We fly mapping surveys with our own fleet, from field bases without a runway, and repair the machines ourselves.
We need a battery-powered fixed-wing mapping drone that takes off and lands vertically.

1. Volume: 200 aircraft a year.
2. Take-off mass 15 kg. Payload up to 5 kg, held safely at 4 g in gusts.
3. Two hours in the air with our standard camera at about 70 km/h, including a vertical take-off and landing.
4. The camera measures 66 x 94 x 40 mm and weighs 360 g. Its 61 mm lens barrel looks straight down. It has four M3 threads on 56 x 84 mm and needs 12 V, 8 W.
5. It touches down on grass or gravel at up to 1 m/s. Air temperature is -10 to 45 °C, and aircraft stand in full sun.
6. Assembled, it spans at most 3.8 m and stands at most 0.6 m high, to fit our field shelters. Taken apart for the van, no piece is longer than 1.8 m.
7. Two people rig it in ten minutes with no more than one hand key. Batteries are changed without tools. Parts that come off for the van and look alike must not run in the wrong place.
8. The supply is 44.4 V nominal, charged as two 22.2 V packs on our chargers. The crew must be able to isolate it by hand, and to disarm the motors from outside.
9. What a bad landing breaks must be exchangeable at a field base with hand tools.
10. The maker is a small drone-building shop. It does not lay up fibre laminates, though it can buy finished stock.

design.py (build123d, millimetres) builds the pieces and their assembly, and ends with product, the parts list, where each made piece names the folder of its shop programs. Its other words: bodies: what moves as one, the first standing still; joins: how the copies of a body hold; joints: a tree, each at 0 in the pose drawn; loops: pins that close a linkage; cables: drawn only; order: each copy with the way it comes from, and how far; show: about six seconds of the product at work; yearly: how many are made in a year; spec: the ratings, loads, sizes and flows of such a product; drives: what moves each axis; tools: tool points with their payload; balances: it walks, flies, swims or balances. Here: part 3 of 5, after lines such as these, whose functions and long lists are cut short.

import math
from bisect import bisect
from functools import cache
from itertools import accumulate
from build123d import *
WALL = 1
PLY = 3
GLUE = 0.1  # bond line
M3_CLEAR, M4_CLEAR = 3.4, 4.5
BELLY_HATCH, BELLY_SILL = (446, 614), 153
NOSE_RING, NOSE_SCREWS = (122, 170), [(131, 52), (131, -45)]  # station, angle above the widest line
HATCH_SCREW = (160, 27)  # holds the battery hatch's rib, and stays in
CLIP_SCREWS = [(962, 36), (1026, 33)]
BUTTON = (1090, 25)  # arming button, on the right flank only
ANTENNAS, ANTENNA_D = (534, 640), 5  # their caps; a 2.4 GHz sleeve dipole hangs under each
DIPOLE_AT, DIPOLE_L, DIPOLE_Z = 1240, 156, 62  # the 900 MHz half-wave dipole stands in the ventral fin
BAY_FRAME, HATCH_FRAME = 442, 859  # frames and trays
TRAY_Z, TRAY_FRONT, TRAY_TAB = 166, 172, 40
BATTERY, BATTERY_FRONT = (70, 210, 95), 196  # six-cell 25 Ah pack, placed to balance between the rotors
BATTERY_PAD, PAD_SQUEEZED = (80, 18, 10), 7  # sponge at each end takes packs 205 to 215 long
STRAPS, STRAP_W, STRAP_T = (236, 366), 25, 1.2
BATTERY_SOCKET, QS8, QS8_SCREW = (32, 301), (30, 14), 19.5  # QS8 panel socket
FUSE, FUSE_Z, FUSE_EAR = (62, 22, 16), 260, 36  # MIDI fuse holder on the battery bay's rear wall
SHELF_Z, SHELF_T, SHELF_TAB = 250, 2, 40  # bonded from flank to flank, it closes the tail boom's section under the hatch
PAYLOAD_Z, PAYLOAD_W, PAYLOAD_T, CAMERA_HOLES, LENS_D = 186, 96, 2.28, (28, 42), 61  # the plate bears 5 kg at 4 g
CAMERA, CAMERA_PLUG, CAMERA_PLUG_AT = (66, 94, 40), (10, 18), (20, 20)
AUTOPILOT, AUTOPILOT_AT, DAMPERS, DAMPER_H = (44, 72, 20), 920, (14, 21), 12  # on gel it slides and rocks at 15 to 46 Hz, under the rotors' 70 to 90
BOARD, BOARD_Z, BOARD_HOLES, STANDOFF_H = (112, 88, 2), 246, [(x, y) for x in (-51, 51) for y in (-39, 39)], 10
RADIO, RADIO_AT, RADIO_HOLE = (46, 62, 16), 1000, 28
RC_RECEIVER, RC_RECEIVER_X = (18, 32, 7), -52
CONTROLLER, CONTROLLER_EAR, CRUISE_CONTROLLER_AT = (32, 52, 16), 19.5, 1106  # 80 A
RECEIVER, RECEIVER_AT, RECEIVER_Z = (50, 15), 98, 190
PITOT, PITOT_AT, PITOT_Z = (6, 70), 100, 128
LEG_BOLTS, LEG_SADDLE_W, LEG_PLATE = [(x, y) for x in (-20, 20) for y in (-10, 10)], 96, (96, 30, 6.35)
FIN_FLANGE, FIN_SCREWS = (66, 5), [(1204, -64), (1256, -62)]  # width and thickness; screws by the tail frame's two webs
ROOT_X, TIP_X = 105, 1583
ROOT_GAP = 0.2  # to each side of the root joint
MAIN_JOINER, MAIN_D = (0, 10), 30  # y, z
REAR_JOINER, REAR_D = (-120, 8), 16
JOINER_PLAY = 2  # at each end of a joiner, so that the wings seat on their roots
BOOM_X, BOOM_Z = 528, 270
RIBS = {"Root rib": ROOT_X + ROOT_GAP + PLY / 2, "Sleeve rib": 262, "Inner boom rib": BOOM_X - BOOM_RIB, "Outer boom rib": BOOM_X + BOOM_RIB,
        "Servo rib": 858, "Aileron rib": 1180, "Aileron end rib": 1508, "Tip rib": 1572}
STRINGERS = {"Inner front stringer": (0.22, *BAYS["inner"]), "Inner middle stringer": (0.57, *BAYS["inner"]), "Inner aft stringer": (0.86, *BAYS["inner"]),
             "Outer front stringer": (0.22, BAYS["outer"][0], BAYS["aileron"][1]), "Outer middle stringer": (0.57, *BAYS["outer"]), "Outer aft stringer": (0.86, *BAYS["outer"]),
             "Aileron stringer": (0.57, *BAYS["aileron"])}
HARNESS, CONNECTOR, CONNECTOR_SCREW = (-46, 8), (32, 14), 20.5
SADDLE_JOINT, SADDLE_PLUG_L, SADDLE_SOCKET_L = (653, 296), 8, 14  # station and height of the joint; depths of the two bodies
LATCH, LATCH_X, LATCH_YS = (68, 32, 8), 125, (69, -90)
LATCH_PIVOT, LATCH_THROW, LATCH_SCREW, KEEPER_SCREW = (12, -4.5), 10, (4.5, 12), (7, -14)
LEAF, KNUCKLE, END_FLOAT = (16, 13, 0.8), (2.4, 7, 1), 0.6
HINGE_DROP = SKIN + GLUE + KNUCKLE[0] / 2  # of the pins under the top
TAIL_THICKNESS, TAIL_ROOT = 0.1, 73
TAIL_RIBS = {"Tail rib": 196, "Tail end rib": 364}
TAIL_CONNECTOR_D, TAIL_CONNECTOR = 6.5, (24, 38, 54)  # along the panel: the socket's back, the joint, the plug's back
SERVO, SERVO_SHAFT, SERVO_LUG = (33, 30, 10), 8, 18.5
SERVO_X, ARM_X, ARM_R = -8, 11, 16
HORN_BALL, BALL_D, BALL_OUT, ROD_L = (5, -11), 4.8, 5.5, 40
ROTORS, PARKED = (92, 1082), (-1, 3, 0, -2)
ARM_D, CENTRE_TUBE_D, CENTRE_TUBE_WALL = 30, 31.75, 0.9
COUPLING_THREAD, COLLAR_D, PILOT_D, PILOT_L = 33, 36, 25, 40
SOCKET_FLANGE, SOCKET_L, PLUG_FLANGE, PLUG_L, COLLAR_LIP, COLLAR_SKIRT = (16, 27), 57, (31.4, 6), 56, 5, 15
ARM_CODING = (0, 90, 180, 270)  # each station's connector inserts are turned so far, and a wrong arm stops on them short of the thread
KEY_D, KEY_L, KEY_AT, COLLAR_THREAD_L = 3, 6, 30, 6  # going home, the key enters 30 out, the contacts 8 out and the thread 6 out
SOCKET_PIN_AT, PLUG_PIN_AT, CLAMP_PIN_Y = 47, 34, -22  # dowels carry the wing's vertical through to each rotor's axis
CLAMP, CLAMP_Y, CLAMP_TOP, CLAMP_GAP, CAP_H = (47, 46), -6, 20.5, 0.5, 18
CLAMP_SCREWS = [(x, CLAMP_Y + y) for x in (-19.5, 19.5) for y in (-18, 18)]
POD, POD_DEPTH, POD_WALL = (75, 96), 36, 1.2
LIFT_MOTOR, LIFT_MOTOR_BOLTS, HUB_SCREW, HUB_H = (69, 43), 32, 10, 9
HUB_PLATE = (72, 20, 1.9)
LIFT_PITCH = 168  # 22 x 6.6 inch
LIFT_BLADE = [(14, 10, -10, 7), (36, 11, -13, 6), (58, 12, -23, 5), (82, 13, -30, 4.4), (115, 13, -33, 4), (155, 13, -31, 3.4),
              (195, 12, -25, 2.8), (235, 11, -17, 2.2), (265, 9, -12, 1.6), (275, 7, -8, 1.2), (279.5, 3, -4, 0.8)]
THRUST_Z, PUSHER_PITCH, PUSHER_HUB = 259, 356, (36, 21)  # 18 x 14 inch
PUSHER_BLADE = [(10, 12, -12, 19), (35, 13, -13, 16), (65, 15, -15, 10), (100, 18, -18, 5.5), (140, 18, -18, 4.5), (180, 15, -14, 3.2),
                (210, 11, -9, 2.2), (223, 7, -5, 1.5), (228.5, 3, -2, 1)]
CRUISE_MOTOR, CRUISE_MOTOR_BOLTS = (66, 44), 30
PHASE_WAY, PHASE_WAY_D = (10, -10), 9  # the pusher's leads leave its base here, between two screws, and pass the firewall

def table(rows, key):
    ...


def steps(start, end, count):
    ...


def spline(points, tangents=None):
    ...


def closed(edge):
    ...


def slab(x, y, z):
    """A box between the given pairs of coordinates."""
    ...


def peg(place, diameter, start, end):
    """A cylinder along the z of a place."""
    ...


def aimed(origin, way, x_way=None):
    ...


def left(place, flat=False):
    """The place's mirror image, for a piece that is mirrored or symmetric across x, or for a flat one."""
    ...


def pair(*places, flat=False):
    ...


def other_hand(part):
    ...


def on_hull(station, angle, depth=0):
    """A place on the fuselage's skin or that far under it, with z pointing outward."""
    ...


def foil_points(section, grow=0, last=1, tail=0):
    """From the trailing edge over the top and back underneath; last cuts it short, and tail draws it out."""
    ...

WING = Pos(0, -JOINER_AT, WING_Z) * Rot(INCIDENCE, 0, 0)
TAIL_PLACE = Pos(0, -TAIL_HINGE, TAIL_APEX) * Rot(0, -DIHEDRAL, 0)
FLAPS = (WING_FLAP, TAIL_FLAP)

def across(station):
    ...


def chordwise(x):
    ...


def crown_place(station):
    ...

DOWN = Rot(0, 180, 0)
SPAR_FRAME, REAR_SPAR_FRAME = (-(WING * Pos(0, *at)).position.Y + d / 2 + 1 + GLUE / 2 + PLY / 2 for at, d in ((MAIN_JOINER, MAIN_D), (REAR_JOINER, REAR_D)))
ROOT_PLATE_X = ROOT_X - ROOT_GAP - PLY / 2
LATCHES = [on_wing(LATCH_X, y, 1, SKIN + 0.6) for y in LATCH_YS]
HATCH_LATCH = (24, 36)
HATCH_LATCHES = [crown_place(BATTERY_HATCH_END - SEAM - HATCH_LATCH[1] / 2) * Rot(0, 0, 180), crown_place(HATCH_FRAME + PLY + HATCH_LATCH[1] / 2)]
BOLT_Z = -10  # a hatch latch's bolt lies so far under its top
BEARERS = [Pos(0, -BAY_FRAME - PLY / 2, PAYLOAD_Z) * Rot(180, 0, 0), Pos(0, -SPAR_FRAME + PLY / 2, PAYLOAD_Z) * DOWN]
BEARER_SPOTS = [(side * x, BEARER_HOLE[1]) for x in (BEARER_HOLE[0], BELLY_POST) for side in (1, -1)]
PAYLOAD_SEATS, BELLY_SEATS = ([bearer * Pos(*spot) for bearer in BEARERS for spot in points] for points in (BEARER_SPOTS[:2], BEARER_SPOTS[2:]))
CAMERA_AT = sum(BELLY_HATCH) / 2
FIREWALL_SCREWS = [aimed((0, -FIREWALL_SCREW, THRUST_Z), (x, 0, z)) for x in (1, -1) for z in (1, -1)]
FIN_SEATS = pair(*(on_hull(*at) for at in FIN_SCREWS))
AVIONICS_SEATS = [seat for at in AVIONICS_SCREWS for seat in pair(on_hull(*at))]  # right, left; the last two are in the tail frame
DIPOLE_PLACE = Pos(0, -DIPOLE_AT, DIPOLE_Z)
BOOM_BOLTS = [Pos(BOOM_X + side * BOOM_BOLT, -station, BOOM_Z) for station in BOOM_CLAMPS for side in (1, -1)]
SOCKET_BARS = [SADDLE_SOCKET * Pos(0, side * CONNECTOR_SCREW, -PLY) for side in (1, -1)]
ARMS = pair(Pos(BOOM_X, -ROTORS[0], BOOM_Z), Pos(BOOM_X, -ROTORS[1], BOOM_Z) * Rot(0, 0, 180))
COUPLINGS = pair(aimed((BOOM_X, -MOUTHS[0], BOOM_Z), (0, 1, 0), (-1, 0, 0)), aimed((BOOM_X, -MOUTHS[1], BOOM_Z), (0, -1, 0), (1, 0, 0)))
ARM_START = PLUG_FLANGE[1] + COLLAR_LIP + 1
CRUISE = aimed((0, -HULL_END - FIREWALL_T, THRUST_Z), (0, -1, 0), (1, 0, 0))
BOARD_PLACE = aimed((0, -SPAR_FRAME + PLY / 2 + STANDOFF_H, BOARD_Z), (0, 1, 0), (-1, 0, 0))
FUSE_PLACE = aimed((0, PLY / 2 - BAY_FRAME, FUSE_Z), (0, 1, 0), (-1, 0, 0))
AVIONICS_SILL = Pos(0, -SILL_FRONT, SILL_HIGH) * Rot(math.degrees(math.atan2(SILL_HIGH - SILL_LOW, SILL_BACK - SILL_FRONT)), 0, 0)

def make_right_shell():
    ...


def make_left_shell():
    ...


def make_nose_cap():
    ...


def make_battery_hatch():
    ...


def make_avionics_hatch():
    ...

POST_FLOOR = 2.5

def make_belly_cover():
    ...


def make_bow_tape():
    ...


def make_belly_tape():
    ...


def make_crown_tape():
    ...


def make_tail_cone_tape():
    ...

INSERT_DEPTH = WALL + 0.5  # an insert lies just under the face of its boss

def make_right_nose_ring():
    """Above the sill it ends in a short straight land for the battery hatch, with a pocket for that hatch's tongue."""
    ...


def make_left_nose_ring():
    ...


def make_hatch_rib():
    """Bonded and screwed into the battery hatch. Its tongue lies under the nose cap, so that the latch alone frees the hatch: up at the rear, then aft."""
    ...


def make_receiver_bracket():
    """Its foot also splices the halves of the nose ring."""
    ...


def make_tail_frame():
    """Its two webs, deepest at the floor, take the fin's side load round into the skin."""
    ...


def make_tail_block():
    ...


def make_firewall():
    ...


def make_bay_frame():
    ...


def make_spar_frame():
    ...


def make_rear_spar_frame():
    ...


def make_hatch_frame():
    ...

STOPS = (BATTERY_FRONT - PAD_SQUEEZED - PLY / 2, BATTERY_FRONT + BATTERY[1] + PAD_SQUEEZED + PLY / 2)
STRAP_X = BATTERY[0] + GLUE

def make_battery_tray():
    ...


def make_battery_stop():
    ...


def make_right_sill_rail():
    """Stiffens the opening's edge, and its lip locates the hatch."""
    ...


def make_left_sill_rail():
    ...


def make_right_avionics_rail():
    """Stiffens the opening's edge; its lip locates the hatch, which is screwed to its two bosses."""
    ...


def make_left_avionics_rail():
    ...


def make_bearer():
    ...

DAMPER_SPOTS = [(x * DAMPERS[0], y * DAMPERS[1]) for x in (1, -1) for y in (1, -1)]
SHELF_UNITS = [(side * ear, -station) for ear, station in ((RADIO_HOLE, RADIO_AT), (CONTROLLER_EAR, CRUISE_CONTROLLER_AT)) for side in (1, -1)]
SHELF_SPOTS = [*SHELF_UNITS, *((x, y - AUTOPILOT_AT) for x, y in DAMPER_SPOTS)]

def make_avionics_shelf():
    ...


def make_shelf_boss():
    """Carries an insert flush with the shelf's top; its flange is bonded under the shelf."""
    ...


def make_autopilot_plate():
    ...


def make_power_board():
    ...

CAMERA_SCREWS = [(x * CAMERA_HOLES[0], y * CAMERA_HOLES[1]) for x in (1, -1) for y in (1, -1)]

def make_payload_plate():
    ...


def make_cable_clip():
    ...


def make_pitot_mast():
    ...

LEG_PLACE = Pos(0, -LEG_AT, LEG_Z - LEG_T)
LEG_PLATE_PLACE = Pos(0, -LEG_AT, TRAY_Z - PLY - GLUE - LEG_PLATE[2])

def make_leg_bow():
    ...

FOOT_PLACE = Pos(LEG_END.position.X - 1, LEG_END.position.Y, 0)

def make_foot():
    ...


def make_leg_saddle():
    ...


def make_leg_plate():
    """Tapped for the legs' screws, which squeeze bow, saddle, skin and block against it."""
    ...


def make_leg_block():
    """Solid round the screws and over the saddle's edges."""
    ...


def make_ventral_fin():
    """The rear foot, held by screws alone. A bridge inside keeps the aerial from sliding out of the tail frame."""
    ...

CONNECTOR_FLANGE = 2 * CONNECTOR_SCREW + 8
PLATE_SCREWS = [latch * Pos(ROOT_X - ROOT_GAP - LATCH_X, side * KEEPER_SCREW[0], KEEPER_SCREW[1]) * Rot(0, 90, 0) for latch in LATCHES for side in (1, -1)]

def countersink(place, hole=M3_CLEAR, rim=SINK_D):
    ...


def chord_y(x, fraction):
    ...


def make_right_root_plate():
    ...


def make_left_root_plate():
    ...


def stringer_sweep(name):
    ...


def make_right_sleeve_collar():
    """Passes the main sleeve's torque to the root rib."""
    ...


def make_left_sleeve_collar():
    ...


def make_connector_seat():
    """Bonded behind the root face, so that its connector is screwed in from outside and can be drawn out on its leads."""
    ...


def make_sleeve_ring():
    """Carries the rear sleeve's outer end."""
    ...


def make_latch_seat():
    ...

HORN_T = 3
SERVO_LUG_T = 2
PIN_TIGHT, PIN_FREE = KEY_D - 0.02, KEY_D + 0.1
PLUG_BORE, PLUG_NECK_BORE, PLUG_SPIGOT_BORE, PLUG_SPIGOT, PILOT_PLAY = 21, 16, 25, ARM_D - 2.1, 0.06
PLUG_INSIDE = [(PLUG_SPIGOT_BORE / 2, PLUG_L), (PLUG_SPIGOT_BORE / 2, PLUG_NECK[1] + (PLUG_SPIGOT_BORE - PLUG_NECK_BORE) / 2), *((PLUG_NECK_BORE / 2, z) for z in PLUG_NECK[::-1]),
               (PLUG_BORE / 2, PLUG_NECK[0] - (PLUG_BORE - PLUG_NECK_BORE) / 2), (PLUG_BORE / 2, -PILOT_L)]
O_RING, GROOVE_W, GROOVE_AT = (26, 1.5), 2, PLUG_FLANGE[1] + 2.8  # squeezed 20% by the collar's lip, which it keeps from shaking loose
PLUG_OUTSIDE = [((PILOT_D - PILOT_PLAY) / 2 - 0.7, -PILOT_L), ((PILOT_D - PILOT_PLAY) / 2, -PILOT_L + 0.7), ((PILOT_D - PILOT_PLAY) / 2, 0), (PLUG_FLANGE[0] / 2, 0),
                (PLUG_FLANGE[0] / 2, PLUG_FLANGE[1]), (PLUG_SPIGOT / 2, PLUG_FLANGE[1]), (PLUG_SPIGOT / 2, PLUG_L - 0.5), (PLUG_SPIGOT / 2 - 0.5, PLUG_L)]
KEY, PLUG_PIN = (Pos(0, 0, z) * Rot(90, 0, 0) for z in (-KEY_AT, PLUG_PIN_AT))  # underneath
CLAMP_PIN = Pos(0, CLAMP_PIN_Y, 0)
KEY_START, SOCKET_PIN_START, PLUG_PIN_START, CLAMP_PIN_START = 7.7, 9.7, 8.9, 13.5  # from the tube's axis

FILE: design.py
def make_arm_plug():
    with BuildPart() as plug:
        with BuildSketch(Plane.XZ):
            Polygon(*PLUG_OUTSIDE, *PLUG_INSIDE, align=None)
            with Locations((O_RING[0] / 2, GROOVE_AT)):
                Rectangle(2 * O_RING[1], GROOVE_W, align=(Align.MIN, Align.CENTER), mode=Mode.SUBTRACT)
        revolve()
        add([peg(place, PIN_TIGHT, 0, 20) for place in (KEY, PLUG_PIN)], mode=Mode.SUBTRACT)
    return plug.part


COLLAR_TOP, COLLAR_RELIEF, COLLAR_BORE, COLLAR_LEAD_IN = PLUG_FLANGE[1] + COLLAR_LIP, 3, O_RING[0] + 1.6 * O_RING[1], 0.5


COLLAR_FREE = COUPLING_THREAD + 0.2  # bore of the skirt and of the thread's relief


def make_arm_collar():
    """Knurled; the skirt passes over the socket's thread until key and contacts have entered."""
    with BuildPart() as collar:
        with BuildSketch(Plane.XZ):
            Polygon((COLLAR_FREE / 2, -COLLAR_SKIRT), (COLLAR_D / 2 - 0.3, -COLLAR_SKIRT), (COLLAR_D / 2, -COLLAR_SKIRT + 0.3), (COLLAR_D / 2, COLLAR_TOP - 1.5), (COLLAR_D / 2 - 1.5, COLLAR_TOP),
                    (COLLAR_BORE / 2, COLLAR_TOP), (COLLAR_BORE / 2, PLUG_FLANGE[1] + COLLAR_LEAD_IN), (COLLAR_BORE / 2 + COLLAR_LEAD_IN, PLUG_FLANGE[1]), (COLLAR_FREE / 2, PLUG_FLANGE[1]),
                    (COLLAR_FREE / 2, PLUG_FLANGE[1] - 2 * COLLAR_RELIEF), (COUPLING_THREAD / 2, PLUG_FLANGE[1] - 2 * COLLAR_RELIEF),
                    (COUPLING_THREAD / 2, -COLLAR_THREAD_L), (COLLAR_FREE / 2, -COLLAR_THREAD_L), align=None)
        revolve()
    return collar.part


def make_arm(length):
    """Both dowel holes are drilled in one jig."""
    with BuildPart() as arm:
        add(make_tube(ARM_D, ARM_D - 2, length))
        add([peg(Pos(0, 0, -ARM_START) * PLUG_PIN, PIN_FREE, 0, 20),
             peg(Pos(0, 0, length - CLAMP_Y - CLAMP[1] / 2 + CLAMP_PIN_Y) * Rot(-90, 0, 0), PIN_FREE, 0, 20)], mode=Mode.SUBTRACT)
    return arm.part


# The motor clamp; its origin lies where the rotor's axis meets the arm's, and y points away from the wing
MOTOR_SPOTS = [(x * LIFT_MOTOR_BOLTS / 2 * math.sqrt(0.5), y * LIFT_MOTOR_BOLTS / 2 * math.sqrt(0.5)) for x in (1, -1) for y in (1, -1)]
POD_SCREWS = [spot for spot in CLAMP_SCREWS if spot[1] < 0]
MOTOR_SEAT, CAP_SEAT, TAPPED = CLAMP_TOP - 3.3, -7, 7
CONTROLLER_SCREWS = [(x, CLAMP_Y) for x in (CONTROLLER_EAR, -CONTROLLER_EAR)]


def clamp_outline():
    with BuildSketch() as outline:
        with Locations((0, CLAMP_Y)):
            RectangleRounded(*CLAMP, 4)
    return outline.sketch


def arm_bore():
    return peg(aimed((0, 0, 0), (0, 1, 0)), ARM_D, -40, 40)


def make_motor_clamp():
    with BuildPart() as clamp:
        extrude(Pos(0, 0, CLAMP_GAP) * clamp_outline(), CLAMP_TOP - CLAMP_GAP)
        with BuildSketch():
            with Locations(*((side * CLAMP[0] / 2, CLAMP_Y) for side in (1, -1))):
                RectangleRounded(12, 24, 5)  # waist
            Circle(8)  # under the shaft's end
        extrude(amount=CLAMP_TOP, mode=Mode.SUBTRACT)
        add([arm_bore(), peg(CLAMP_PIN, PIN_TIGHT, 0, CLAMP_TOP)], mode=Mode.SUBTRACT)
        with Locations(*MOTOR_SPOTS):
            Cylinder(M4_CLEAR / 2, 2 * CLAMP_TOP, mode=Mode.SUBTRACT)
            Cylinder(3.75, 2 * MOTOR_SEAT, mode=Mode.SUBTRACT)
        with Locations(*CLAMP_SCREWS):
            Cylinder(1.25, 2 * CLAMP_TOP, mode=Mode.SUBTRACT)
            Cylinder(1.5, 2 * (CLAMP_GAP + TAPPED + 1), mode=Mode.SUBTRACT)
        with Locations(*((x, y, CLAMP_TOP) for x, y in POD_SCREWS)):
            Cylinder(1.5, 2 * TAPPED, mode=Mode.SUBTRACT)
    return clamp.part


CAP_WINDOW = (26, 26, 5)


def make_clamp_cap():
    """Also the controller's cooling plate."""
    with BuildPart() as cap:
        extrude(Pos(0, 0, -CLAMP_GAP) * clamp_outline(), CLAMP_GAP - CAP_H)
        with BuildSketch():
            with Locations((0, CLAMP_Y)):
                RectangleRounded(*CAP_WINDOW)
        extrude(amount=-CAP_H, mode=Mode.SUBTRACT)
        add(arm_bore(), mode=Mode.SUBTRACT)
        add([peg(Pos(x, y, 0), M3_CLEAR, -CAP_H, 0) for x, y in CLAMP_SCREWS], mode=Mode.SUBTRACT)
        add([peg(Pos(x, y, 0), 6, -CAP_H, CAP_SEAT) for x, y in CLAMP_SCREWS], mode=Mode.SUBTRACT)
        add([peg(Pos(x, y, 0), 2.5, -CAP_H, 0) for x, y in CONTROLLER_SCREWS], mode=Mode.SUBTRACT)
        add([peg(Pos(x, y, 0), 3, -CAP_H, -CAP_H + TAPPED) for x, y in CONTROLLER_SCREWS], mode=Mode.SUBTRACT)
    return cap.part


MOTOR_BASE_D, POD_DECK, POD_DRAFT = 50, 1.5, 1.5
POD_TOP, POD_FILLET = CLAMP_TOP + POD_DECK, POD_WALL / 2  # the fillet lies inside, under the deck
POD_SLOT, POD_SLOT_LEAN = (ARM_D + 0.8, 30), 3  # width at the arm and where it begins; the mould's halves shut at the lean of its sides


def pod_body(inset, bottom, top):
    """The housing's outside, or so far inside it."""
    with BuildPart() as body:
        for z in (bottom, top):
            draw_in = inset + (z + POD_DEPTH) * math.tan(math.radians(POD_DRAFT))
            with BuildSketch(Plane.XY.offset(z)):
                Ellipse(POD[0] / 2 - draw_in, POD[1] / 2 - draw_in)
        loft()
    return body.part


def pod_room():
    with BuildPart() as room:
        add(pod_body(POD_WALL, -POD_DEPTH, CLAMP_TOP))
        fillet(room.faces().sort_by(Axis.Z)[-1].edges(), POD_FILLET)
    return room.part


def pod_slot(end=POD[1]):
    """Lets the housing down over the arm; it runs out so far from the rotor's axis."""
    (width, start), lean = POD_SLOT, math.radians(POD_SLOT_LEAN)
    x, z = width / 2 * math.cos(lean), width / 2 * math.sin(lean)
    foot = x + (z + POD_DEPTH) * math.tan(lean)
    with BuildPart() as slot:
        with BuildSketch(Plane.XZ.offset(start)):
            with BuildLine():
                ThreePointArc((x, z), (0, width / 2), (-x, z))
                Polyline((-x, z), (-foot, -POD_DEPTH), (foot, -POD_DEPTH), (x, z))
            make_face()
        extrude(amount=end - start)
    return slot.part


def make_motor_housing():
    """Open below, where the controller's fins stand in the air."""
    with BuildPart() as pod:
        add(pod_body(0, -POD_DEPTH, POD_TOP))
        fillet(pod.faces().sort_by(Axis.Z)[-1].edges(), POD_FILLET + POD_WALL)
        add([pod_room(), pod_slot()], mode=Mode.SUBTRACT)
        with BuildSketch(Plane.XY.offset(CLAMP_TOP)):
            Circle(MOTOR_BASE_D / 2 + 0.5)
            with Locations((0, 22)):
                RectangleRounded(24, 26, 4)  # way for the motor's leads
            with Locations(*POD_SCREWS):
                Circle(M3_CLEAR / 2)
        extrude(amount=POD_DECK, mode=Mode.SUBTRACT)
    return pod.part


def make_hub_plate():
    with BuildPart() as plate:
        with BuildSketch():
            SlotOverall(*HUB_PLATE[:2], rotation=90)
            Circle(2.2, mode=Mode.SUBTRACT)
            with Locations((0, HUB_SCREW), (0, -HUB_SCREW)):
                Circle(M3_CLEAR / 2, mode=Mode.SUBTRACT)
        extrude(amount=HUB_PLATE[2])
    return plate.part


# ---------------------------------------------------------------- Bought pieces

STANDING, HANGING = (Align.CENTER, Align.CENTER, Align.MIN), (Align.CENTER, Align.CENTER, Align.MAX)


def make_screw(d, length, head, height, dome=0.3):
    """Cap, button and pan heads; the head's top is so much smaller in radius than its rim."""
    with BuildPart() as screw:
        with BuildSketch(Plane.XZ):
            Polygon((0, -length), (d / 2 - 0.3, -length), (d / 2, 0.3 - length), (d / 2, 0), (head / 2, 0), (head / 2, max(height - 2 * dome, 0.3)),
                    (head / 2 - 0.4 * dome, height - 0.45 * dome), (head / 2 - dome, height), (0, height), align=None)
        revolve()
        with BuildSketch(Plane.XY.offset(height)):
            RegularPolygon(0.33 * d, 6, major_radius=False)
        extrude(amount=-0.6 * height, mode=Mode.SUBTRACT)
    return screw.part


def make_countersunk_screw(length):
    with BuildPart() as screw:
        with BuildSketch(Plane.XZ):
            Polygon((0, -length), (1.5, -length), (1.5, -1.86), (3.35, 0), (0, 0), align=None)
        revolve()
        with BuildSketch():
            RegularPolygon(1, 6, major_radius=False)
        extrude(amount=-1.1, mode=Mode.SUBTRACT)
    return screw.part


def make_nut(d, flats, height):
    with BuildPart() as nut:
        with BuildSketch():
            RegularPolygon(flats / 2, 6, major_radius=False)
            Circle(d / 2, mode=Mode.SUBTRACT)
        extrude(amount=height)
    return nut.part


def make_tube(outer, bore, length):
    """Also rods, pins and washers."""
    with BuildPart() as tube:
        with BuildSketch():
            Circle(outer / 2)
            if bore:
                Circle(bore / 2, mode=Mode.SUBTRACT)
        extrude(amount=length)
    return tube.part


def make_o_ring(bore, cord):
    with BuildPart() as ring:
        Torus((bore + cord) / 2, cord / 2)
    return ring.part


def make_insert(d, length):
    return make_tube(d + 1, d, -length)


def make_strip(length, width, thickness):
    with BuildPart() as strip:
        Box(length, width, thickness)
    return strip.part


def make_case(size, corner=3):
    """A unit in a plain housing."""
    with BuildPart() as case:
        Box(*size, align=STANDING)
        fillet(case.edges().filter_by(Axis.Z), corner)
        chamfer(case.edges().group_by(Axis.Z)[-1], 1)
    return case.part


EAR_T = 2


def make_eared_unit(size, ear):
    with BuildPart() as unit:
        add(make_case(size))
        with BuildSketch():
            SlotOverall(2 * ear + 8, 8)
            with Locations((ear, 0), (-ear, 0)):
                Circle(1.6, mode=Mode.SUBTRACT)
        extrude(amount=EAR_T)
    return unit.part


def make_finned_unit(size, ear):
    with BuildPart() as unit:
        add(make_eared_unit(size, ear))
        with Locations((0, 0, size[2])):
            with GridLocations(4, 0, 6, 1):
                Box(2, size[1], 8, mode=Mode.SUBTRACT)
    return unit.part


BASE_T, BEARING_TUBE, MOTOR_SHAFT = 6, 20, 10
LIFT_STATOR, CRUISE_STATOR = (62, 20, 23), (52, 25, 26)  # diameter, stack, middle
CRUISE_NECK = (44, 11)
CRUISE_SPOTS = [(place.position.X, place.position.Y) for place in PolarLocations(CRUISE_MOTOR_BOLTS / 2, 4)]
HUB_SPOTS = [(0, HUB_SCREW), (0, -HUB_SCREW)]
WASHER_T, PUSHER_STUD, HUB_DEPTH = 2, 34, 6


def motor_base(profile, height, spots, *outlets):
    with BuildPart() as base:
        with BuildSketch(Plane.XZ):
            Polygon((0, 0), *profile, (BEARING_TUBE / 2, profile[-1][1]), (BEARING_TUBE / 2, height - 7), (0, height - 7), align=None)
        revolve()
        add([peg(Pos(x, y, 0), 4, 0, BASE_T) for x, y in spots] + [peg(Pos(), MOTOR_SHAFT + 0.2, 2, height), *outlets], mode=Mode.SUBTRACT)
    return base.part


def make_lift_motor_base():
    return motor_base([(MOTOR_BASE_D / 2, 0), (MOTOR_BASE_D / 2, BASE_T)], LIFT_MOTOR[1], MOTOR_SPOTS)


def make_cruise_motor_base():
    neck, length = CRUISE_NECK
    return motor_base([(neck / 2, 0), (neck / 2 + 1, 4), (CRUISE_MOTOR[0] / 2, length - 1), (CRUISE_MOTOR[0] / 2, length)], CRUISE_MOTOR[1], CRUISE_SPOTS,
                      peg(Pos(*PHASE_WAY), PHASE_WAY_D, 0, BASE_T))


def make_stator(diameter, stack, middle):
    with BuildPart() as stator:
        with Locations((0, 0, middle)):
            Cylinder(diameter / 2, stack)
            Cylinder(diameter / 2 - 2, stack + 3)
            Cylinder(BEARING_TUBE / 2, 2 * stack, mode=Mode.SUBTRACT)
            with PolarLocations(0.43 * diameter, 12):
                Box(0.3 * diameter, 1.5, 2 * stack, mode=Mode.SUBTRACT)
    return stator.part


def make_lift_motor_bell():
    diameter, height = LIFT_MOTOR
    with BuildPart() as bell:
        with BuildSketch(Plane.XZ):
            Polygon((0, 2.2), (MOTOR_SHAFT / 2, 2.2), (MOTOR_SHAFT / 2, height - HUB_DEPTH), (LIFT_STATOR[0] / 2 + 0.3, height - HUB_DEPTH), (LIFT_STATOR[0] / 2 + 0.3, BASE_T + 0.5),
                    (diameter / 2, BASE_T + 0.5), (diameter / 2, height - 5), (diameter / 2 - 2, height - 3), (14, height - 2), (14, height), (2, height),
                    (2, height + HUB_H + 1), (0, height + HUB_H + 1), align=None)
        revolve()
        add([peg(Pos(x, y, height), 3, -HUB_DEPTH, 0) for x, y in HUB_SPOTS], mode=Mode.SUBTRACT)
    return bell.part


def make_cruise_motor_bell():
    diameter, height = CRUISE_MOTOR
    with BuildPart() as bell:
        with BuildSketch(Plane.XZ):
            Polygon((0, 2.2), (MOTOR_SHAFT / 2, 2.2), (MOTOR_SHAFT / 2, height - 3.5), (CRUISE_STATOR[0] / 2 + 0.3, height - 3.5), (CRUISE_STATOR[0] / 2 + 0.3, CRUISE_NECK[1] + 0.5),
                    (diameter / 2, CRUISE_NECK[1] + 0.5), (diameter / 2 - 3.5, height - 2), (diameter / 2 - 5, height - 0.5), (PUSHER_HUB[0] / 2, height - 0.5), (PUSHER_HUB[0] / 2, height),
                    (4, height), (4, height + PUSHER_STUD), (0, height + PUSHER_STUD), align=None)
        revolve()
    return bell.part


def propeller(rows, pitch, hub, bore, flat_root):
    """Two blades along y that turn anticlockwise and draw toward +z; the blade angle grows by flat_root a millimetre from the hub."""
    sections, root, tip = [], rows[0][0], rows[-1][0]
    for r in (tip - (tip - root) * t ** 1.8 for t in steps(1, 0, 18)):
        lead, trail, thickness = table(rows, r)
        angle = min(math.atan(pitch / (2 * math.pi * r)), math.radians(flat_root * r))
        chord = (lead - trail) / math.cos(angle)
        outline = foil_points((lead / math.cos(angle), chord, thickness / chord, 0.03))
        sections.append(closed(spline([Vector(z * math.sin(angle) - y * math.cos(angle), r, hub[1] / 2 - 0.5 + y * math.sin(angle) + z * math.cos(angle)) for y, z in outline])))
    with BuildPart() as screw:
        Cylinder(hub[0] / 2, hub[1], align=STANDING)
        with PolarLocations(0, 2):
            add(Solid.make_loft(sections))
        Hole(bore / 2)
    return screw.part


@cache
def make_anticlockwise_propeller():
    with BuildPart() as blades:
        add(propeller(LIFT_BLADE, LIFT_PITCH, (36, HUB_H), 4.1, 0.25))
        with Locations(*HUB_SPOTS):
            Hole(1.6)
    return blades.part


def make_clockwise_propeller():
    return other_hand(make_anticlockwise_propeller())


def make_pusher_propeller():
    return propeller(PUSHER_BLADE, PUSHER_PITCH, PUSHER_HUB, 8.1, 0.9)


SERVO_FACE = SERVO_X + SERVO[0] / 2
SERVO_LUGS = [(SERVO_X, SERVO_LUG), (SERVO_X, -SERVO_LUG)]


def make_servo_case():
    with BuildPart() as case:
        with Locations((SERVO_X, 0)):
            Box(*SERVO)
        with BuildSketch():
            with Locations((SERVO_X, 0)):
                SlotOverall(2 * SERVO_LUG + 5.4, 6.4, rotation=90)
            with Locations(*SERVO_LUGS):
                Circle(1.2, mode=Mode.SUBTRACT)
        extrude(amount=SERVO_LUG_T / 2, both=True)
        add(peg(chordwise(SERVO_FACE) * Pos(SERVO_SHAFT, 0), 5.1, -8, 0), mode=Mode.SUBTRACT)
    return case.part


def make_servo_arm():
    with BuildPart() as arm:
        with BuildSketch():
            Polygon((-4, 0), (-2.6, -ARM_R), (2.6, -ARM_R), (4, 0), align=None)
            Circle(4)
            with Locations((0, -ARM_R)):
                Circle(2.6)
                Circle(1.1, mode=Mode.SUBTRACT)
        extrude(amount=HORN_T / 2, both=True)
        Cylinder(2.5, ARM_X - SERVO_FACE + 7.9, align=HANGING)
    return arm.part


def make_hinge_leaf(fixed):
    """The fixed leaf has the outer knuckles and the pin. Glue keys through the holes."""
    (width, reach, thickness), (diameter, middle, pin), way = LEAF, KNUCKLE, 1 if fixed else -1
    knuckles = [(side * (middle / 2 + END_FLOAT), side * width / 2) for side in (1, -1)] if fixed else [(-middle / 2, middle / 2)]
    flat = (diameter / 2 - thickness, diameter / 2)
    with BuildPart() as leaf:
        add(slab((-width / 2, width / 2), (way * (diameter / 2 + 0.2), way * reach), flat))
        add([part for ends in knuckles for part in (slab(ends, (0, way * diameter), flat), peg(chordwise(0), diameter, *sorted(ends)))])
        add(peg(chordwise(0), pin + 0.06 * (not fixed), -width / 2, width / 2), mode=Mode.ADD if fixed else Mode.SUBTRACT)
        with Locations((0, way * (reach - 3))):
            with GridLocations(5, 0, 3, 1):
                Hole(1)
    return leaf.part


STUD_SEAT, STUD_L, LINK_L, LINK_THREAD = HORN_T / 2 - BALL_OUT, 6, 22, 8


def make_ball_stud():
    with BuildPart() as stud:
        Sphere(BALL_D / 2)
        add([peg(Pos(), 2.4, STUD_SEAT, 0), peg(Pos(), 4.5, STUD_SEAT, STUD_SEAT + 1), peg(Pos(), 2, STUD_SEAT - STUD_L, STUD_SEAT)])
    return stud.part


def make_ball_socket():
    shank = Rot(-90, 0, 0)
    with BuildPart() as socket:
        Cylinder(3.5, 3.6)
        add(peg(shank, 3.4, 0, LINK_L))
        Sphere(BALL_D / 2 + 0.04, mode=Mode.SUBTRACT)
        add(peg(shank, 2, LINK_THREAD, LINK_L), mode=Mode.SUBTRACT)
    return socket.part


JOINT_X = ROOT_X - LATCH_X  # the root joint, from a latch's middle
LEVER_T, HOOK, HOOK_RAMP = 3, (JOINT_X - 5.5, JOINT_X - 2.5), 1.6  # closing, the hook's ramp draws the wing so far home
LATCH_HINGE = Pos(LATCH_PIVOT[0], 0, LATCH_PIVOT[1]) * Rot(-90, 0, 0)  # level with the hook's land, so that the wing's pull can't lift it
LATCH_SPOTS = [(LATCH_SCREW[0], side * LATCH_SCREW[1]) for side in (1, -1)]
LATCH_SCREW_SEAT = -4


def lever_outline(gap):
    """Two lobes and a waist."""
    with BuildSketch() as outline:
        for x, length in ((-12.5, 29), (20, 25)):
            with Locations((x, 0)):
                Ellipse(length / 2 + gap, 12.5 + gap)
        with Locations((LATCH_SCREW[0], 0)):
            Rectangle(20, 14 + 2 * gap)
    return outline.sketch


def latch_half(start, end):
    with BuildPart() as half:
        with BuildSketch():
            SlotOverall(*LATCH[:2])
        extrude(amount=-LATCH[2])
        add(slab((start, end), (-20, 20), (-20, 0)), mode=Mode.INTERSECT)
        extrude(lever_outline(1.2), -LEVER_T, mode=Mode.SUBTRACT)
    return half.part


def make_wing_latch():
    with BuildPart() as body:
        add(latch_half(JOINT_X + ROOT_GAP, LATCH[0]))
        with BuildPart(mode=Mode.SUBTRACT):  # room for the lever's tail to sink
            extrude(lever_outline(1.2), 1 - LATCH[2])
            split(bisect_by=Plane.YZ.offset(LATCH_PIVOT[0] - 2.6))
        add(peg(LATCH_HINGE, 2.1, -LATCH[1] / 2, LATCH[1] / 2), mode=Mode.SUBTRACT)
        with Locations(*LATCH_SPOTS):
            CounterBoreHole(1.4, 2.6, -LATCH_SCREW_SEAT)
    return body.part


def make_latch_lever():
    """A thumb on its tail lifts the hook out of the keeper, and the latch's own spring shuts it again."""
    back, land, tip = HOOK[0], HOOK[1] - GLUE, 1 - LATCH[2]
    with BuildPart() as lever:
        extrude(lever_outline(0), -LEVER_T)
        with BuildSketch(Plane.XZ):
            Polygon((back, -LEVER_T), (back, tip), (land - HOOK_RAMP, tip), (land, LATCH_PIVOT[1] - 0.5), (land, -LEVER_T), align=None)
        extrude(amount=4, both=True)
        add([peg(LATCH_HINGE, 4.4, -7, 7), peg(LATCH_HINGE, 2, 1 - LATCH[1] / 2, LATCH[1] / 2 - 1)])
        with Locations((LATCH_PIVOT[0] + 11, 0, 9)):
            Sphere(11, mode=Mode.SUBTRACT)  # thumb dish
    return lever.part


KEEPER_FACE, KEEPER_T = JOINT_X - ROOT_GAP - PLY, 6


def make_latch_keeper():
    with BuildPart() as keeper:
        add(latch_half(-LATCH[0], JOINT_X - ROOT_GAP))
        add(slab((KEEPER_FACE - KEEPER_T, KEEPER_FACE), (-10.5, 10.5), (-LATCH[2], KEEPER_SCREW[1] - 4)))
        add(slab((HOOK[0] - 0.5, HOOK[1]), (-4.3, 4.3), (0, 0.5 - LATCH[2])), mode=Mode.SUBTRACT)
        add([peg(chordwise(KEEPER_FACE) * Pos(side * KEEPER_SCREW[0], KEEPER_SCREW[1]), 3, -KEEPER_T, 0) for side in (1, -1)], mode=Mode.SUBTRACT)
    return keeper.part


BOLT, BOLT_STROKE = (9, 3.6, 4.4), 6  # width, thickness, reach past the hatch


def make_hatch_latch():
    width, length = HATCH_LATCH
    with BuildPart() as body:
        with BuildSketch(Plane.XY.offset(0.3)):
            RectangleRounded(width, length, 2)
        extrude(amount=BOLT_Z - 4.3)
        add(slab((-6, 6), (-12, 12), (1, -2)), mode=Mode.SUBTRACT)
        add([slab((-BOLT[0] / 2, BOLT[0] / 2), (-12, length), (BOLT_Z - BOLT[1] / 2, BOLT_Z + BOLT[1] / 2)), slab((-2, 2), (-6, 6), (0, BOLT_Z))], mode=Mode.SUBTRACT)
    return body.part


def make_hatch_bolt():
    width, thickness, reach = BOLT
    end = HATCH_LATCH[1] / 2 + reach
    with BuildPart() as bolt:
        with BuildSketch(Plane.YZ):
            Polygon((-6, BOLT_Z - thickness / 2), (end - 2.5, BOLT_Z - thickness / 2), (end, BOLT_Z + thickness / 2 - 1), (end, BOLT_Z + thickness / 2), (-6, BOLT_Z + thickness / 2), align=None)
        extrude(amount=width / 2, both=True)
        add([slab((-2, 2), (0, 6), (-2, BOLT_Z)), slab((-5.5, 5.5), (-6, 11.5), (-2, 0))])
        add([slab((-5.5, 5.5), (y, y + 1.5), (0, 0.8)) for y in (-3, 2, 7)])  # thumb ribs
    return bolt.part


CONNECTOR_L = 18
CONNECTOR_SPOTS = [(0, CONNECTOR_SCREW), (0, -CONNECTOR_SCREW)]


def make_wing_connector(plug, depth, flange=True):
    """Two power poles for each lift motor, and eight signal pins; the nose's square end keys it."""
    length, width = (size - 4 - 0.2 * plug for size in CONNECTOR)
    with BuildPart() as connector:
        with BuildSketch():
            RectangleRounded(CONNECTOR[1], CONNECTOR[0], 2)
        extrude(amount=-depth)
        if flange:
            with BuildSketch():
                RectangleRounded(CONNECTOR[1], CONNECTOR_FLANGE, 2)
            extrude(amount=-PLY)
            add([hole for x, y in CONNECTOR_SPOTS for hole in (peg(Pos(x, y), M3_CLEAR, -PLY, 0), countersink(Pos(x, y)))], mode=Mode.SUBTRACT)
        with BuildSketch():
            SlotOverall(length, width, rotation=90)
            Rectangle(width, length / 2, align=(Align.CENTER, Align.MIN))
        extrude(amount=8 if plug else -8, mode=Mode.ADD if plug else Mode.SUBTRACT)
        if plug:
            chamfer(connector.edges().group_by(Axis.Z)[-1], 0.8)
    return connector.part


ARM_CONNECTOR_L, ARM_NOSE = 14, (14, 8, 4.5)  # the nose's diameter, length and flat


def arm_nose(play):
    diameter, length, flat = ARM_NOSE
    with BuildPart() as nose:
        add(peg(Pos(), diameter + 2 * play, -PILOT_L - length - 5 * play, -PILOT_L))
        split(bisect_by=Plane.XZ.offset(-flat - play))
    return nose.part


def coding_grooves(start):
    return [Rot(0, 0, angle) * slab((-PIN_FREE / 2, PIN_FREE / 2), (start - GLUE, PILOT_D), (-SOCKET_L, 0)) for angle in ARM_CODING]


def make_arm_connector():
    """One of its grooves sits on the key."""
    with BuildPart() as insert:
        add([peg(Pos(), PLUG_BORE - GLUE, -PILOT_L, ARM_CONNECTOR_L - PILOT_L), arm_nose(0)])
        add(coding_grooves(KEY_START), mode=Mode.SUBTRACT)
    return insert.part


def make_boom_connector():
    """One of its grooves sits on the socket's dowel."""
    with BuildPart() as insert:
        add(peg(Pos(), PILOT_D - GLUE, -SOCKET_L, -PILOT_L - 0.3))
        add([arm_nose(0.1), *coding_grooves(SOCKET_PIN_START)], mode=Mode.SUBTRACT)
    return insert.part


def make_tail_socket():
    back, joint, _ = TAIL_CONNECTOR
    with BuildPart() as insert:
        add(peg(Pos(), TAIL_CONNECTOR_D, back, joint))
        add(peg(Pos(), 4.7, joint - 6.5, joint), mode=Mode.SUBTRACT)
    return insert.part


def make_tail_plug():
    _, joint, back = TAIL_CONNECTOR
    with BuildPart() as insert:
        add([peg(Pos(), TAIL_CONNECTOR_D, joint + 0.3, back), peg(Pos(), 4.5, joint - 6, back)])
    return insert.part


QS8_NOSE, QS8_L, QS8_FLANGE, QS8_GRIP = (27, 11, 12), 20, 5, 0.05
QS8_SCREWS = [(QS8_SCREW, 0), (-QS8_SCREW, 0)]


def make_battery_socket():
    with BuildPart() as socket:
        with BuildSketch(Plane.XY.offset(-PLY)):
            RectangleRounded(2 * QS8_SCREW + 8, QS8[1] + 3, 3)
            with Locations(*QS8_SCREWS):
                Circle(1.5, mode=Mode.SUBTRACT)
        extrude(amount=-QS8_FLANGE)
        with Locations((0, 0, EAR_T)):
            Box(*QS8, QS8_L + EAR_T, align=HANGING)
            Box(*QS8_NOSE, align=HANGING, mode=Mode.SUBTRACT)
    return socket.part


def make_battery_plug():
    with BuildPart() as plug:
        add(make_case((*QS8, QS8_L)))
        Box(QS8_NOSE[0] + QS8_GRIP, QS8_NOSE[1] + QS8_GRIP, QS8_NOSE[2], align=HANGING)
    return plug.part


def make_battery():
    with BuildPart() as pack:
        Box(*BATTERY, align=STANDING)
        fillet(pack.edges(), 3)
    return pack.part


def make_battery_strap():
    with BuildPart() as strap:
        with BuildSketch():
            with Locations((0, (BATTERY[2] - PLY) / 2)):
                RectangleRounded(2 * (STRAP_X + STRAP_T), BATTERY[2] + PLY + 2 * STRAP_T, 1.3 + STRAP_T)
                RectangleRounded(2 * STRAP_X, BATTERY[2] + PLY, 1.3, mode=Mode.SUBTRACT)
        extrude(amount=STRAP_W / 2, both=True)
    return strap.part


DAMPER_STUD, DAMPER_NUT = 6, 4


def make_damper():
    with BuildPart() as damper:
        add([peg(Pos(), 8, 0, DAMPER_H), peg(Pos(), 3, -DAMPER_STUD, 0)])
        add(peg(Pos(), 3, DAMPER_H - DAMPER_NUT, DAMPER_H), mode=Mode.SUBTRACT)
    return damper.part


CAMERA_SOCKET, CAMERA_PLUG_NOSE = Pos(*CAMERA_PLUG_AT, CAMERA[2]), (7, 8)


def make_camera():
    with BuildPart() as camera:
        add(make_case(CAMERA))
        Cylinder(LENS_D / 2, PAYLOAD_Z - BELLY_SILL + 4, align=HANGING)
        with Locations((0, 0, BELLY_SILL - PAYLOAD_Z - 4)):
            Cylinder(LENS_D / 2 - 6, 3, align=STANDING, mode=Mode.SUBTRACT)
        add([*(peg(Pos(x, y, 0), 3, 0, 6) for x, y in CAMERA_SCREWS), peg(CAMERA_SOCKET, CAMERA_PLUG_NOSE[0], -CAMERA_PLUG_NOSE[1], 0)], mode=Mode.SUBTRACT)
    return camera.part


def make_camera_plug():
    with BuildPart() as plug:
        Cylinder(CAMERA_PLUG[0] / 2, CAMERA_PLUG[1], align=STANDING)
        chamfer(plug.edges().sort_by(Axis.Z)[-1], 2)
        Cylinder((CAMERA_PLUG_NOSE[0] + QS8_GRIP) / 2, CAMERA_PLUG_NOSE[1], align=HANGING)
    return plug.part


AIRSPEED_SENSOR = (16, 20, 8)
ANTENNA_STEM, BUTTON_L = 48, 18


def make_receiver():
    with BuildPart() as puck:
        Cylinder(RECEIVER[0] / 2, RECEIVER[1], align=STANDING)
        fillet(puck.edges().sort_by(Axis.Z)[-1], 4)
    return puck.part


def make_pitot_tube():
    with BuildPart() as tube:
        add(make_tube(PITOT[0], 1.5, PITOT[1]))
        fillet(tube.edges().group_by(Axis.Z)[-1].sort_by(SortBy.LENGTH)[-1], 2)
    return tube.part


def make_antenna():
    with BuildPart() as antenna:
        with BuildSketch():
            Ellipse(3.5, 6)
        extrude(amount=4)
        fillet(antenna.edges().sort_by(Axis.Z)[-1], 1.5)
        Cylinder((ANTENNA_D - GLUE) / 2, ANTENNA_STEM, align=HANGING)
    return antenna.part


def make_arming_button():
    with BuildPart() as button:
        add([peg(Pos(), 16, 0, 2), peg(Pos(), 10, -BUTTON_L, 4)])
        chamfer(button.edges().filter_by(GeomType.CIRCLE).group_by(SortBy.RADIUS)[-1].sort_by(Axis.Z)[-1], 1)
    return button.part


# ---------------------------------------------------------------- Where the copies stand

def copies(places, piece):
    return [place * piece for place in places]


def spots(places, points, z=0, way=Pos()):
    return [place * Pos(x, y, z) * way for place in places for x, y in points]


def both(places, flat=False):
    """Right, then left, for each place in turn."""
    return [copy for place in places for copy in pair(place, flat=flat)]


def rib_places(name):
    return pair(WING * chordwise(RIBS[name]) if name in RIBS else TAIL_PLACE * chordwise(TAIL_RIBS[name]), flat=True)


def stringer_places(name):
    return pair(WING * Pos(0, chord_y(0, STRINGERS[name][0]), 0) * Rot(0, 0, math.degrees(stringer_sweep(name))) * Rot(90, 0, 0), flat=True)


def joiner_place(at, x):
    return WING * chordwise(x) * Pos(*at)


def link_places(flap):
    """The two ball links of a pushrod, with z along their studs and y toward the rod."""
    ends, way = [(flap.panel * stud).position for stud in flap.studs], Plane(flap.panel * flap.place).x_dir
    return [aimed(a, way, (b - a).cross(way).normalized()) for a, b in (ends, ends[::-1])]


def rod_place(flap):
    link, other = link_places(flap)
    return link * Pos(0, ((other.position - link.position).length + ROD_L) / 2, 0) * Rot(-90, 0, 0)


SEATED = 0.05  # a head lies so far over a curved skin
FIREWALL_HEAD, PITOT_START = 27.5, 10
NYLON_T, STEEL_WASHER_T = {3: 0.5, 4: 0.8}, 0.8
MAIN_END, REAR_END = RIBS["Outer boom rib"] - PLY / 2, RIBS["Sleeve rib"] - PLY / 2
TAIL_ROD_END, TAIL_PIN_END = TAIL_RIBS["Tail rib"] + PLY, TAIL_ROOT + 8
# Control surfaces are counted: right aileron, left aileron, right ruddervator, left ruddervator
HINGES = both(flap.panel * flap.place for flap in FLAPS)
LEAVES = [[hinge * Pos(side * x, 0, -HINGE_DROP) for x in FLAPS[k // 2].hinges] for k, (hinge, side) in enumerate(zip(HINGES, (1, -1, 1, -1)))]
SERVO_BAYS = both(flap.panel * flap.servo for flap in FLAPS)
SERVOS = both((flap.panel * flap.servo * Pos(0, 0, 1 + SERVO[2] / 2) for flap in FLAPS), flat=True)
SERVO_ARMS = both(flap.panel * flap.shaft * chordwise(0) for flap in FLAPS)
LINKS = [link for flap in FLAPS for link in pair(*link_places(flap))]
SERVO_SCREWS = [place for flap in FLAPS for place in pair(*spots([flap.panel * flap.servo], SERVO_LUGS, 1 + (SERVO[2] - SERVO_LUG_T) / 2, DOWN))]

WING_LATCHES = [*(WING * latch for latch in LATCHES), *(left(WING * latch) * Rot(0, 0, 180) for latch in LATCHES)]
ROOT_SOCKETS, ROOT_PLUGS = (pair(WING * Pos(ROOT_X - side * ROOT_GAP, *HARNESS) * Rot(0, side * 90, 0)) for side in (1, -1))
# Arms are counted: right front, right rear, left front, left rear
CODED = [coupling * Rot(0, 0, angle) for coupling, angle in zip(COUPLINGS, ARM_CODING)]
MOTORS = [arm * Pos(0, 0, CLAMP_TOP) for arm in ARMS]
BELLS = [motor * Rot(0, 0, angle) for motor, angle in zip(MOTORS, PARKED)]
HUBS = [bell * Pos(0, 0, LIFT_MOTOR[1]) for bell in BELLS]
SHELF_TOP = Pos(0, 0, SHELF_Z + SHELF_T)
CONTROLLERS = [*(arm * Pos(0, CLAMP_Y, -CAP_H) * DOWN for arm in ARMS), SHELF_TOP * Pos(0, -CRUISE_CONTROLLER_AT, 0)]
PUSHER_SEAT = CRUISE * Pos(0, 0, CRUISE_MOTOR[1] + PUSHER_HUB[1])
AUTOPILOT_FOOT = SHELF_TOP * Pos(0, -AUTOPILOT_AT, 0)
CAMERA_PLACE = Pos(0, -CAMERA_AT, PAYLOAD_Z)
BATTERIES = [Pos(side * (BATTERY[0] + 2 * GLUE) / 2, -BATTERY_FRONT - BATTERY[1] / 2, TRAY_Z) for side in (1, -1)]
BATTERY_SOCKETS = pair(aimed((BATTERY_SOCKET[0], PLY / 2 - BAY_FRAME, BATTERY_SOCKET[1]), (0, 1, 0), (1, 0, 0)))
LIFT_SPINS = (1, -1, -1, 1)  # anticlockwise from above is positive
CAP_SCREWS = pair(*(on_hull(*at) for at in NOSE_SCREWS))
CLIPS = pair(*(on_hull(*at) for at in CLIP_SCREWS))
CLIP_DEPTH = WALL + 0.15
ROOT_CONNECTORS = [place for places in zip(ROOT_SOCKETS, ROOT_PLUGS) for place in places]  # right socket, right plug, left socket, left plug
BOOM_SEATS, BAR_SEATS = pair(*BOOM_BOLTS), pair(*SOCKET_BARS)
BOOM_WAYS = pair(Pos(BOOM_X, -SADDLE_JOINT[0], BOOM_Z))
RC_PLACE = SHELF_TOP * Pos(RC_RECEIVER_X, -AUTOPILOT_AT, 0)
FUSE_SCREWS = [(FUSE_EAR, 0), (-FUSE_EAR, 0)]


def sunk(places, depth):
    return [place * Pos(0, 0, -depth) for place in places]


SKIN_WASHERS = [*sunk(CAP_SCREWS, -SEATED), *sunk(AVIONICS_SEATS, -2 * SEATED), *sunk(FIREWALL_SCREWS, -FIREWALL_HEAD)]
HATCH_WASHERS = sunk(pair(on_hull(*HATCH_SCREW)), -SEATED)


if __name__ == "__main__":
    cap_screw = {(d, length): make_screw(d, length, {3: 5.5, 4: 7}[d], d) for d, length in ((3, 14), (3, 25), (4, 8))}
    button_screw = {(d, length): make_screw(d, length, 1.9 * d, 0.55 * d, 0.55 * d) for d, length in ((3, 6), (3, 8), (3, 10), (3, 12), (3, 16), (4, 8), (4, 30), (4, 40))}
    small_tapping_screw, insert = make_screw(2.2, 6.5, 4.2, 1.83, 0.7), make_insert(3, 6)
    dowel = make_tube(KEY_D, 0, KEY_L)
    assembly = Compound(children=[
        Pos() * make_right_shell(),  # Right shell-1
        Pos() * make_left_shell(),  # Left shell-1
        Pos() * make_nose_cap(),  # Nose cap-1
        Pos() * make_battery_hatch(),  # Battery hatch-1
        AVIONICS_SILL * make_avionics_hatch(),  # Avionics hatch-1
        Pos() * make_belly_cover(),  # Belly cover-1
        Pos() * make_bow_tape(),  # Bow tape-1
        Pos() * make_belly_tape(),  # Belly tape-1
        Pos() * make_crown_tape(),  # Crown tape-1
        Pos() * make_tail_cone_tape(),  # Tail cone tape-1
        Pos() * make_right_nose_ring(),  # Right nose ring-1
        Pos() * make_left_nose_ring(),  # Left nose ring-1
        Pos() * make_hatch_rib(),  # Hatch rib-1
        Pos() * make_receiver_bracket(),  # Receiver bracket-1
        Pos() * make_tail_frame(),  # Tail frame-1
        Pos() * make_tail_block(),  # Tail block-1
        CRUISE * make_firewall(),  # Firewall-1
        across(BAY_FRAME) * make_bay_frame(),  # Bay frame-1
        across(SPAR_FRAME) * make_spar_frame(),  # Spar frame-1
        across(REAR_SPAR_FRAME) * make_rear_spar_frame(),  # Rear spar frame-1
        across(HATCH_FRAME) * make_hatch_frame(),  # Hatch frame-1
        WING * chordwise(ROOT_PLATE_X) * make_right_root_plate(),  # Right root plate-1
        WING * chordwise(-ROOT_PLATE_X) * make_left_root_plate(),  # Left root plate-1
        Pos(0, 0, TRAY_Z - PLY / 2) * make_battery_tray(),  # Battery tray-1
        *copies([across(s) * Pos(0, TRAY_Z) for s in STOPS], make_battery_stop()),  # Battery stop
        *copies([across(s + way * (PLY + BATTERY_PAD[2]) / 2) * Pos(0, TRAY_Z + BATTERY_PAD[1] / 2 + 1) for s, way in zip(STOPS, (1, -1))], make_strip(*BATTERY_PAD)),  # Battery pad
        Pos() * make_right_sill_rail(),  # Right sill rail-1
        Pos() * make_left_sill_rail(),  # Left sill rail-1
        AVIONICS_SILL * make_right_avionics_rail(),  # Right avionics rail-1
        AVIONICS_SILL * make_left_avionics_rail(),  # Left avionics rail-1
        *copies(BEARERS, make_bearer()),  # Bearer
        *copies(spots(BEARERS, BEARER_SPOTS), insert),  # Bearer insert
        *copies(sunk(CAP_SCREWS, INSERT_DEPTH), insert),  # Nose insert
        *copies(SKIN_WASHERS, make_tube(7, 3.2, NYLON_T[3])),  # Skin washer
        *copies(sunk(SKIN_WASHERS[:4], -NYLON_T[3]), button_screw[3, 8]),  # Nose screw
        *copies(sunk(pair(on_hull(*HATCH_SCREW)), INSERT_DEPTH), make_insert(4, 6)),  # Battery hatch insert
        *copies(HATCH_WASHERS, make_tube(9, 4.3, NYLON_T[4])),  # Hatch washer
        *copies(sunk(HATCH_WASHERS, -NYLON_T[4]), button_screw[4, 8]),  # Battery hatch screw
        *copies(sunk(AVIONICS_SEATS, INSERT_DEPTH), insert),  # Avionics hatch insert
        *copies(sunk(SKIN_WASHERS[4:10], -NYLON_T[3]), button_screw[3, 8]),  # Avionics hatch screw
        *copies(HATCH_LATCHES, make_hatch_latch()),  # Hatch latch
        *copies(HATCH_LATCHES, make_hatch_bolt()),  # Hatch bolt
        *copies(sunk(SKIN_WASHERS[10:], -NYLON_T[3]), button_screw[3, 10]),  # Firewall screw
        *copies(sunk(CLIPS, CLIP_DEPTH), make_cable_clip()),  # Cable clip
        *copies(sunk(CLIPS, -SEATED), make_screw(2.9, 9.5, 5.5, 2.41, 0.9)),  # Clip screw
        # Landing gear
        LEG_PLACE * make_leg_bow(),  # Leg bow-1
        *copies([FOOT_PLACE, left(FOOT_PLACE) * Rot(0, 0, 180)], make_foot()),  # Foot
        Pos() * make_leg_saddle(),  # Leg saddle-1
        Pos() * make_leg_block(),  # Leg block-1
        LEG_PLATE_PLACE * make_leg_plate(),  # Leg plate-1
        *copies(spots([LEG_PLACE], LEG_BOLTS, way=DOWN), button_screw[4, 30]),  # Leg screw
        Pos() * make_ventral_fin(),  # Ventral fin-1
        *copies(sunk(FIN_SEATS, INSERT_DEPTH), insert),  # Fin insert
        *copies(sunk(FIN_SEATS, -FIN_FLANGE[1]), button_screw[3, 12]),  # Fin screw
        # Avionics, payload and batteries
        Pos(0, 0, SHELF_Z + SHELF_T / 2) * make_avionics_shelf(),  # Avionics shelf-1
        *copies(spots([SHELF_TOP], SHELF_SPOTS), make_shelf_boss()),  # Shelf boss
        *copies(spots([SHELF_TOP], SHELF_SPOTS), insert),  # Shelf insert
        BOARD_PLACE * make_power_board(),  # Power board-1
        *copies(spots([BOARD_PLACE], BOARD_HOLES, -STANDOFF_H), make_nut(3, 5.5, STANDOFF_H)),  # Standoff
        *copies(spots([BOARD_PLACE], BOARD_HOLES, BOARD[2]), button_screw[3, 6]),  # Board screw
        *copies(spots([BOARD_PLACE], BOARD_HOLES, -STANDOFF_H - PLY, DOWN), button_screw[3, 8]),  # Standoff screw
        *copies(spots([AUTOPILOT_FOOT], DAMPER_SPOTS), make_damper()),  # Damper
        *copies(spots([AUTOPILOT_FOOT], DAMPER_SPOTS, DAMPER_H + PLY), make_countersunk_screw(6)),  # Damper screw
        AUTOPILOT_FOOT * Pos(0, 0, DAMPER_H + PLY / 2) * make_autopilot_plate(),  # Autopilot plate-1
        AUTOPILOT_FOOT * Pos(0, 0, DAMPER_H + PLY) * make_case(AUTOPILOT),  # Autopilot-1
        SHELF_TOP * Pos(0, -RADIO_AT, 0) * make_finned_unit(RADIO, RADIO_HOLE),  # Radio-1
        RC_PLACE * make_case(RC_RECEIVER),  # RC receiver-1
        FUSE_PLACE * make_eared_unit(FUSE, FUSE_EAR),  # Main fuse-1
        *copies(spots([SHELF_TOP], SHELF_UNITS, EAR_T) + spots([FUSE_PLACE], FUSE_SCREWS, EAR_T), button_screw[3, 10]),  # Unit screw
        *copies(spots([FUSE_PLACE], FUSE_SCREWS, -PLY, DOWN), make_nut(3, 5.5, 4)),  # Unit nut
        *copies([crown_place(s) for s in ANTENNAS], make_antenna()),  # Antenna
        DIPOLE_PLACE * make_tube(ANTENNA_D - GLUE, 0, DIPOLE_L),  # Dipole-1
        Pos(0, -RECEIVER_AT, RECEIVER_Z) * make_receiver(),  # Satellite receiver-1
        Pos(0, -PITOT_AT, RECEIVER_Z - 2.5) * DOWN * make_case(AIRSPEED_SENSOR),  # Airspeed sensor-1
        Pos() * make_pitot_mast(),  # Pitot mast-1
        aimed((0, PITOT_START - PITOT_AT, PITOT_Z), (0, 1, 0)) * make_pitot_tube(),  # Pitot tube-1
        on_hull(*BUTTON, -SEATED) * make_arming_button(),  # Arming button-1
        on_hull(*BUTTON, WALL + 0.6) * DOWN * make_nut(10, 16, 5),  # Button nut-1
        CAMERA_PLACE * Pos(0, 0, -PAYLOAD_T / 2) * make_payload_plate(),  # Payload plate-1
        CAMERA_PLACE * make_camera(),  # Camera-1
        *copies(spots([CAMERA_PLACE], CAMERA_SCREWS, -PAYLOAD_T, DOWN), button_screw[3, 6]),  # Camera screw
        CAMERA_PLACE * CAMERA_SOCKET * make_camera_plug(),  # Camera plug-1
        *copies(sunk(PAYLOAD_SEATS, -PAYLOAD_T), button_screw[3, 8]),  # Payload screw
        *copies(sunk(BELLY_SEATS, -POST_FLOOR), button_screw[3, 8]),  # Belly screw
        *copies(BATTERIES, make_battery()),  # Battery
        *copies([across(s) * Pos(0, TRAY_Z) for s in STRAPS], make_battery_strap()),  # Battery strap
        *copies(BATTERY_SOCKETS, make_battery_socket()),  # Battery socket
        *copies(spots(BATTERY_SOCKETS, QS8_SCREWS), button_screw[3, 8]),  # Socket screw
        *copies(sunk(BATTERY_SOCKETS, -EAR_T), make_battery_plug()),  # Battery plug
        # Wing joint
        joiner_place(MAIN_JOINER, ROOT_GAP - ROOT_X) * make_tube(MAIN_D + 2, MAIN_D + GLUE, 2 * (ROOT_X - ROOT_GAP)),  # Main centre sleeve-1
        joiner_place(REAR_JOINER, ROOT_GAP - ROOT_X) * make_tube(REAR_D + 2, REAR_D + GLUE, 2 * (ROOT_X - ROOT_GAP)),  # Rear centre sleeve-1
        joiner_place(MAIN_JOINER, JOINER_PLAY - MAIN_END) * make_tube(MAIN_D, MAIN_D - 4, 2 * (MAIN_END - JOINER_PLAY)),  # Main joiner-1
        joiner_place(REAR_JOINER, JOINER_PLAY - REAR_END) * make_tube(REAR_D, REAR_D - 2, 2 * (REAR_END - JOINER_PLAY)),  # Rear joiner-1
        *copies(pair(joiner_place(MAIN_JOINER, ROOT_X + ROOT_GAP)), make_tube(MAIN_D + 2, MAIN_D + GLUE, MAIN_END - ROOT_X - ROOT_GAP)),  # Main sleeve
        *copies(pair(joiner_place(REAR_JOINER, ROOT_X + ROOT_GAP)), make_tube(REAR_D + 2, REAR_D + GLUE, REAR_END - ROOT_X - ROOT_GAP)),  # Rear sleeve
        *copies(pair(joiner_place(REAR_JOINER, REAR_END - PLY / 2)), make_sleeve_ring()),  # Sleeve ring
        WING * make_right_sleeve_collar(),  # Right sleeve collar-1
        WING * make_left_sleeve_collar(),  # Left sleeve collar-1
        *copies(ROOT_CONNECTORS, make_connector_seat()),  # Connector seat
        *copies(spots(ROOT_CONNECTORS, CONNECTOR_SPOTS, -PLY), insert),  # Connector insert
        *copies(ROOT_SOCKETS, make_wing_connector(False, CONNECTOR_L)),  # Root socket
        *copies(ROOT_PLUGS, make_wing_connector(True, CONNECTOR_L)),  # Root plug
        *copies(pair(*(WING * screw for screw in PLATE_SCREWS)), make_countersunk_screw(8)),  # Root plate screw
        *copies(spots(ROOT_CONNECTORS, CONNECTOR_SPOTS), make_countersunk_screw(8)),  # Connector screw
        *copies(WING_LATCHES, make_latch_keeper()),  # Latch keeper
        *copies(WING_LATCHES, make_latch_seat()),  # Latch seat
        *copies(WING_LATCHES, make_wing_latch()),  # Wing latch
        *copies(WING_LATCHES, make_latch_lever()),  # Latch lever
        *copies(spots(WING_LATCHES, LATCH_SPOTS, -LATCH[2]), make_insert(2.5, 5)),  # Latch insert
        *copies(spots(WING_LATCHES, LATCH_SPOTS, LATCH_SCREW_SEAT), make_screw(2.5, 8, 4.7, 1.4, 1.3)),  # Latch screw
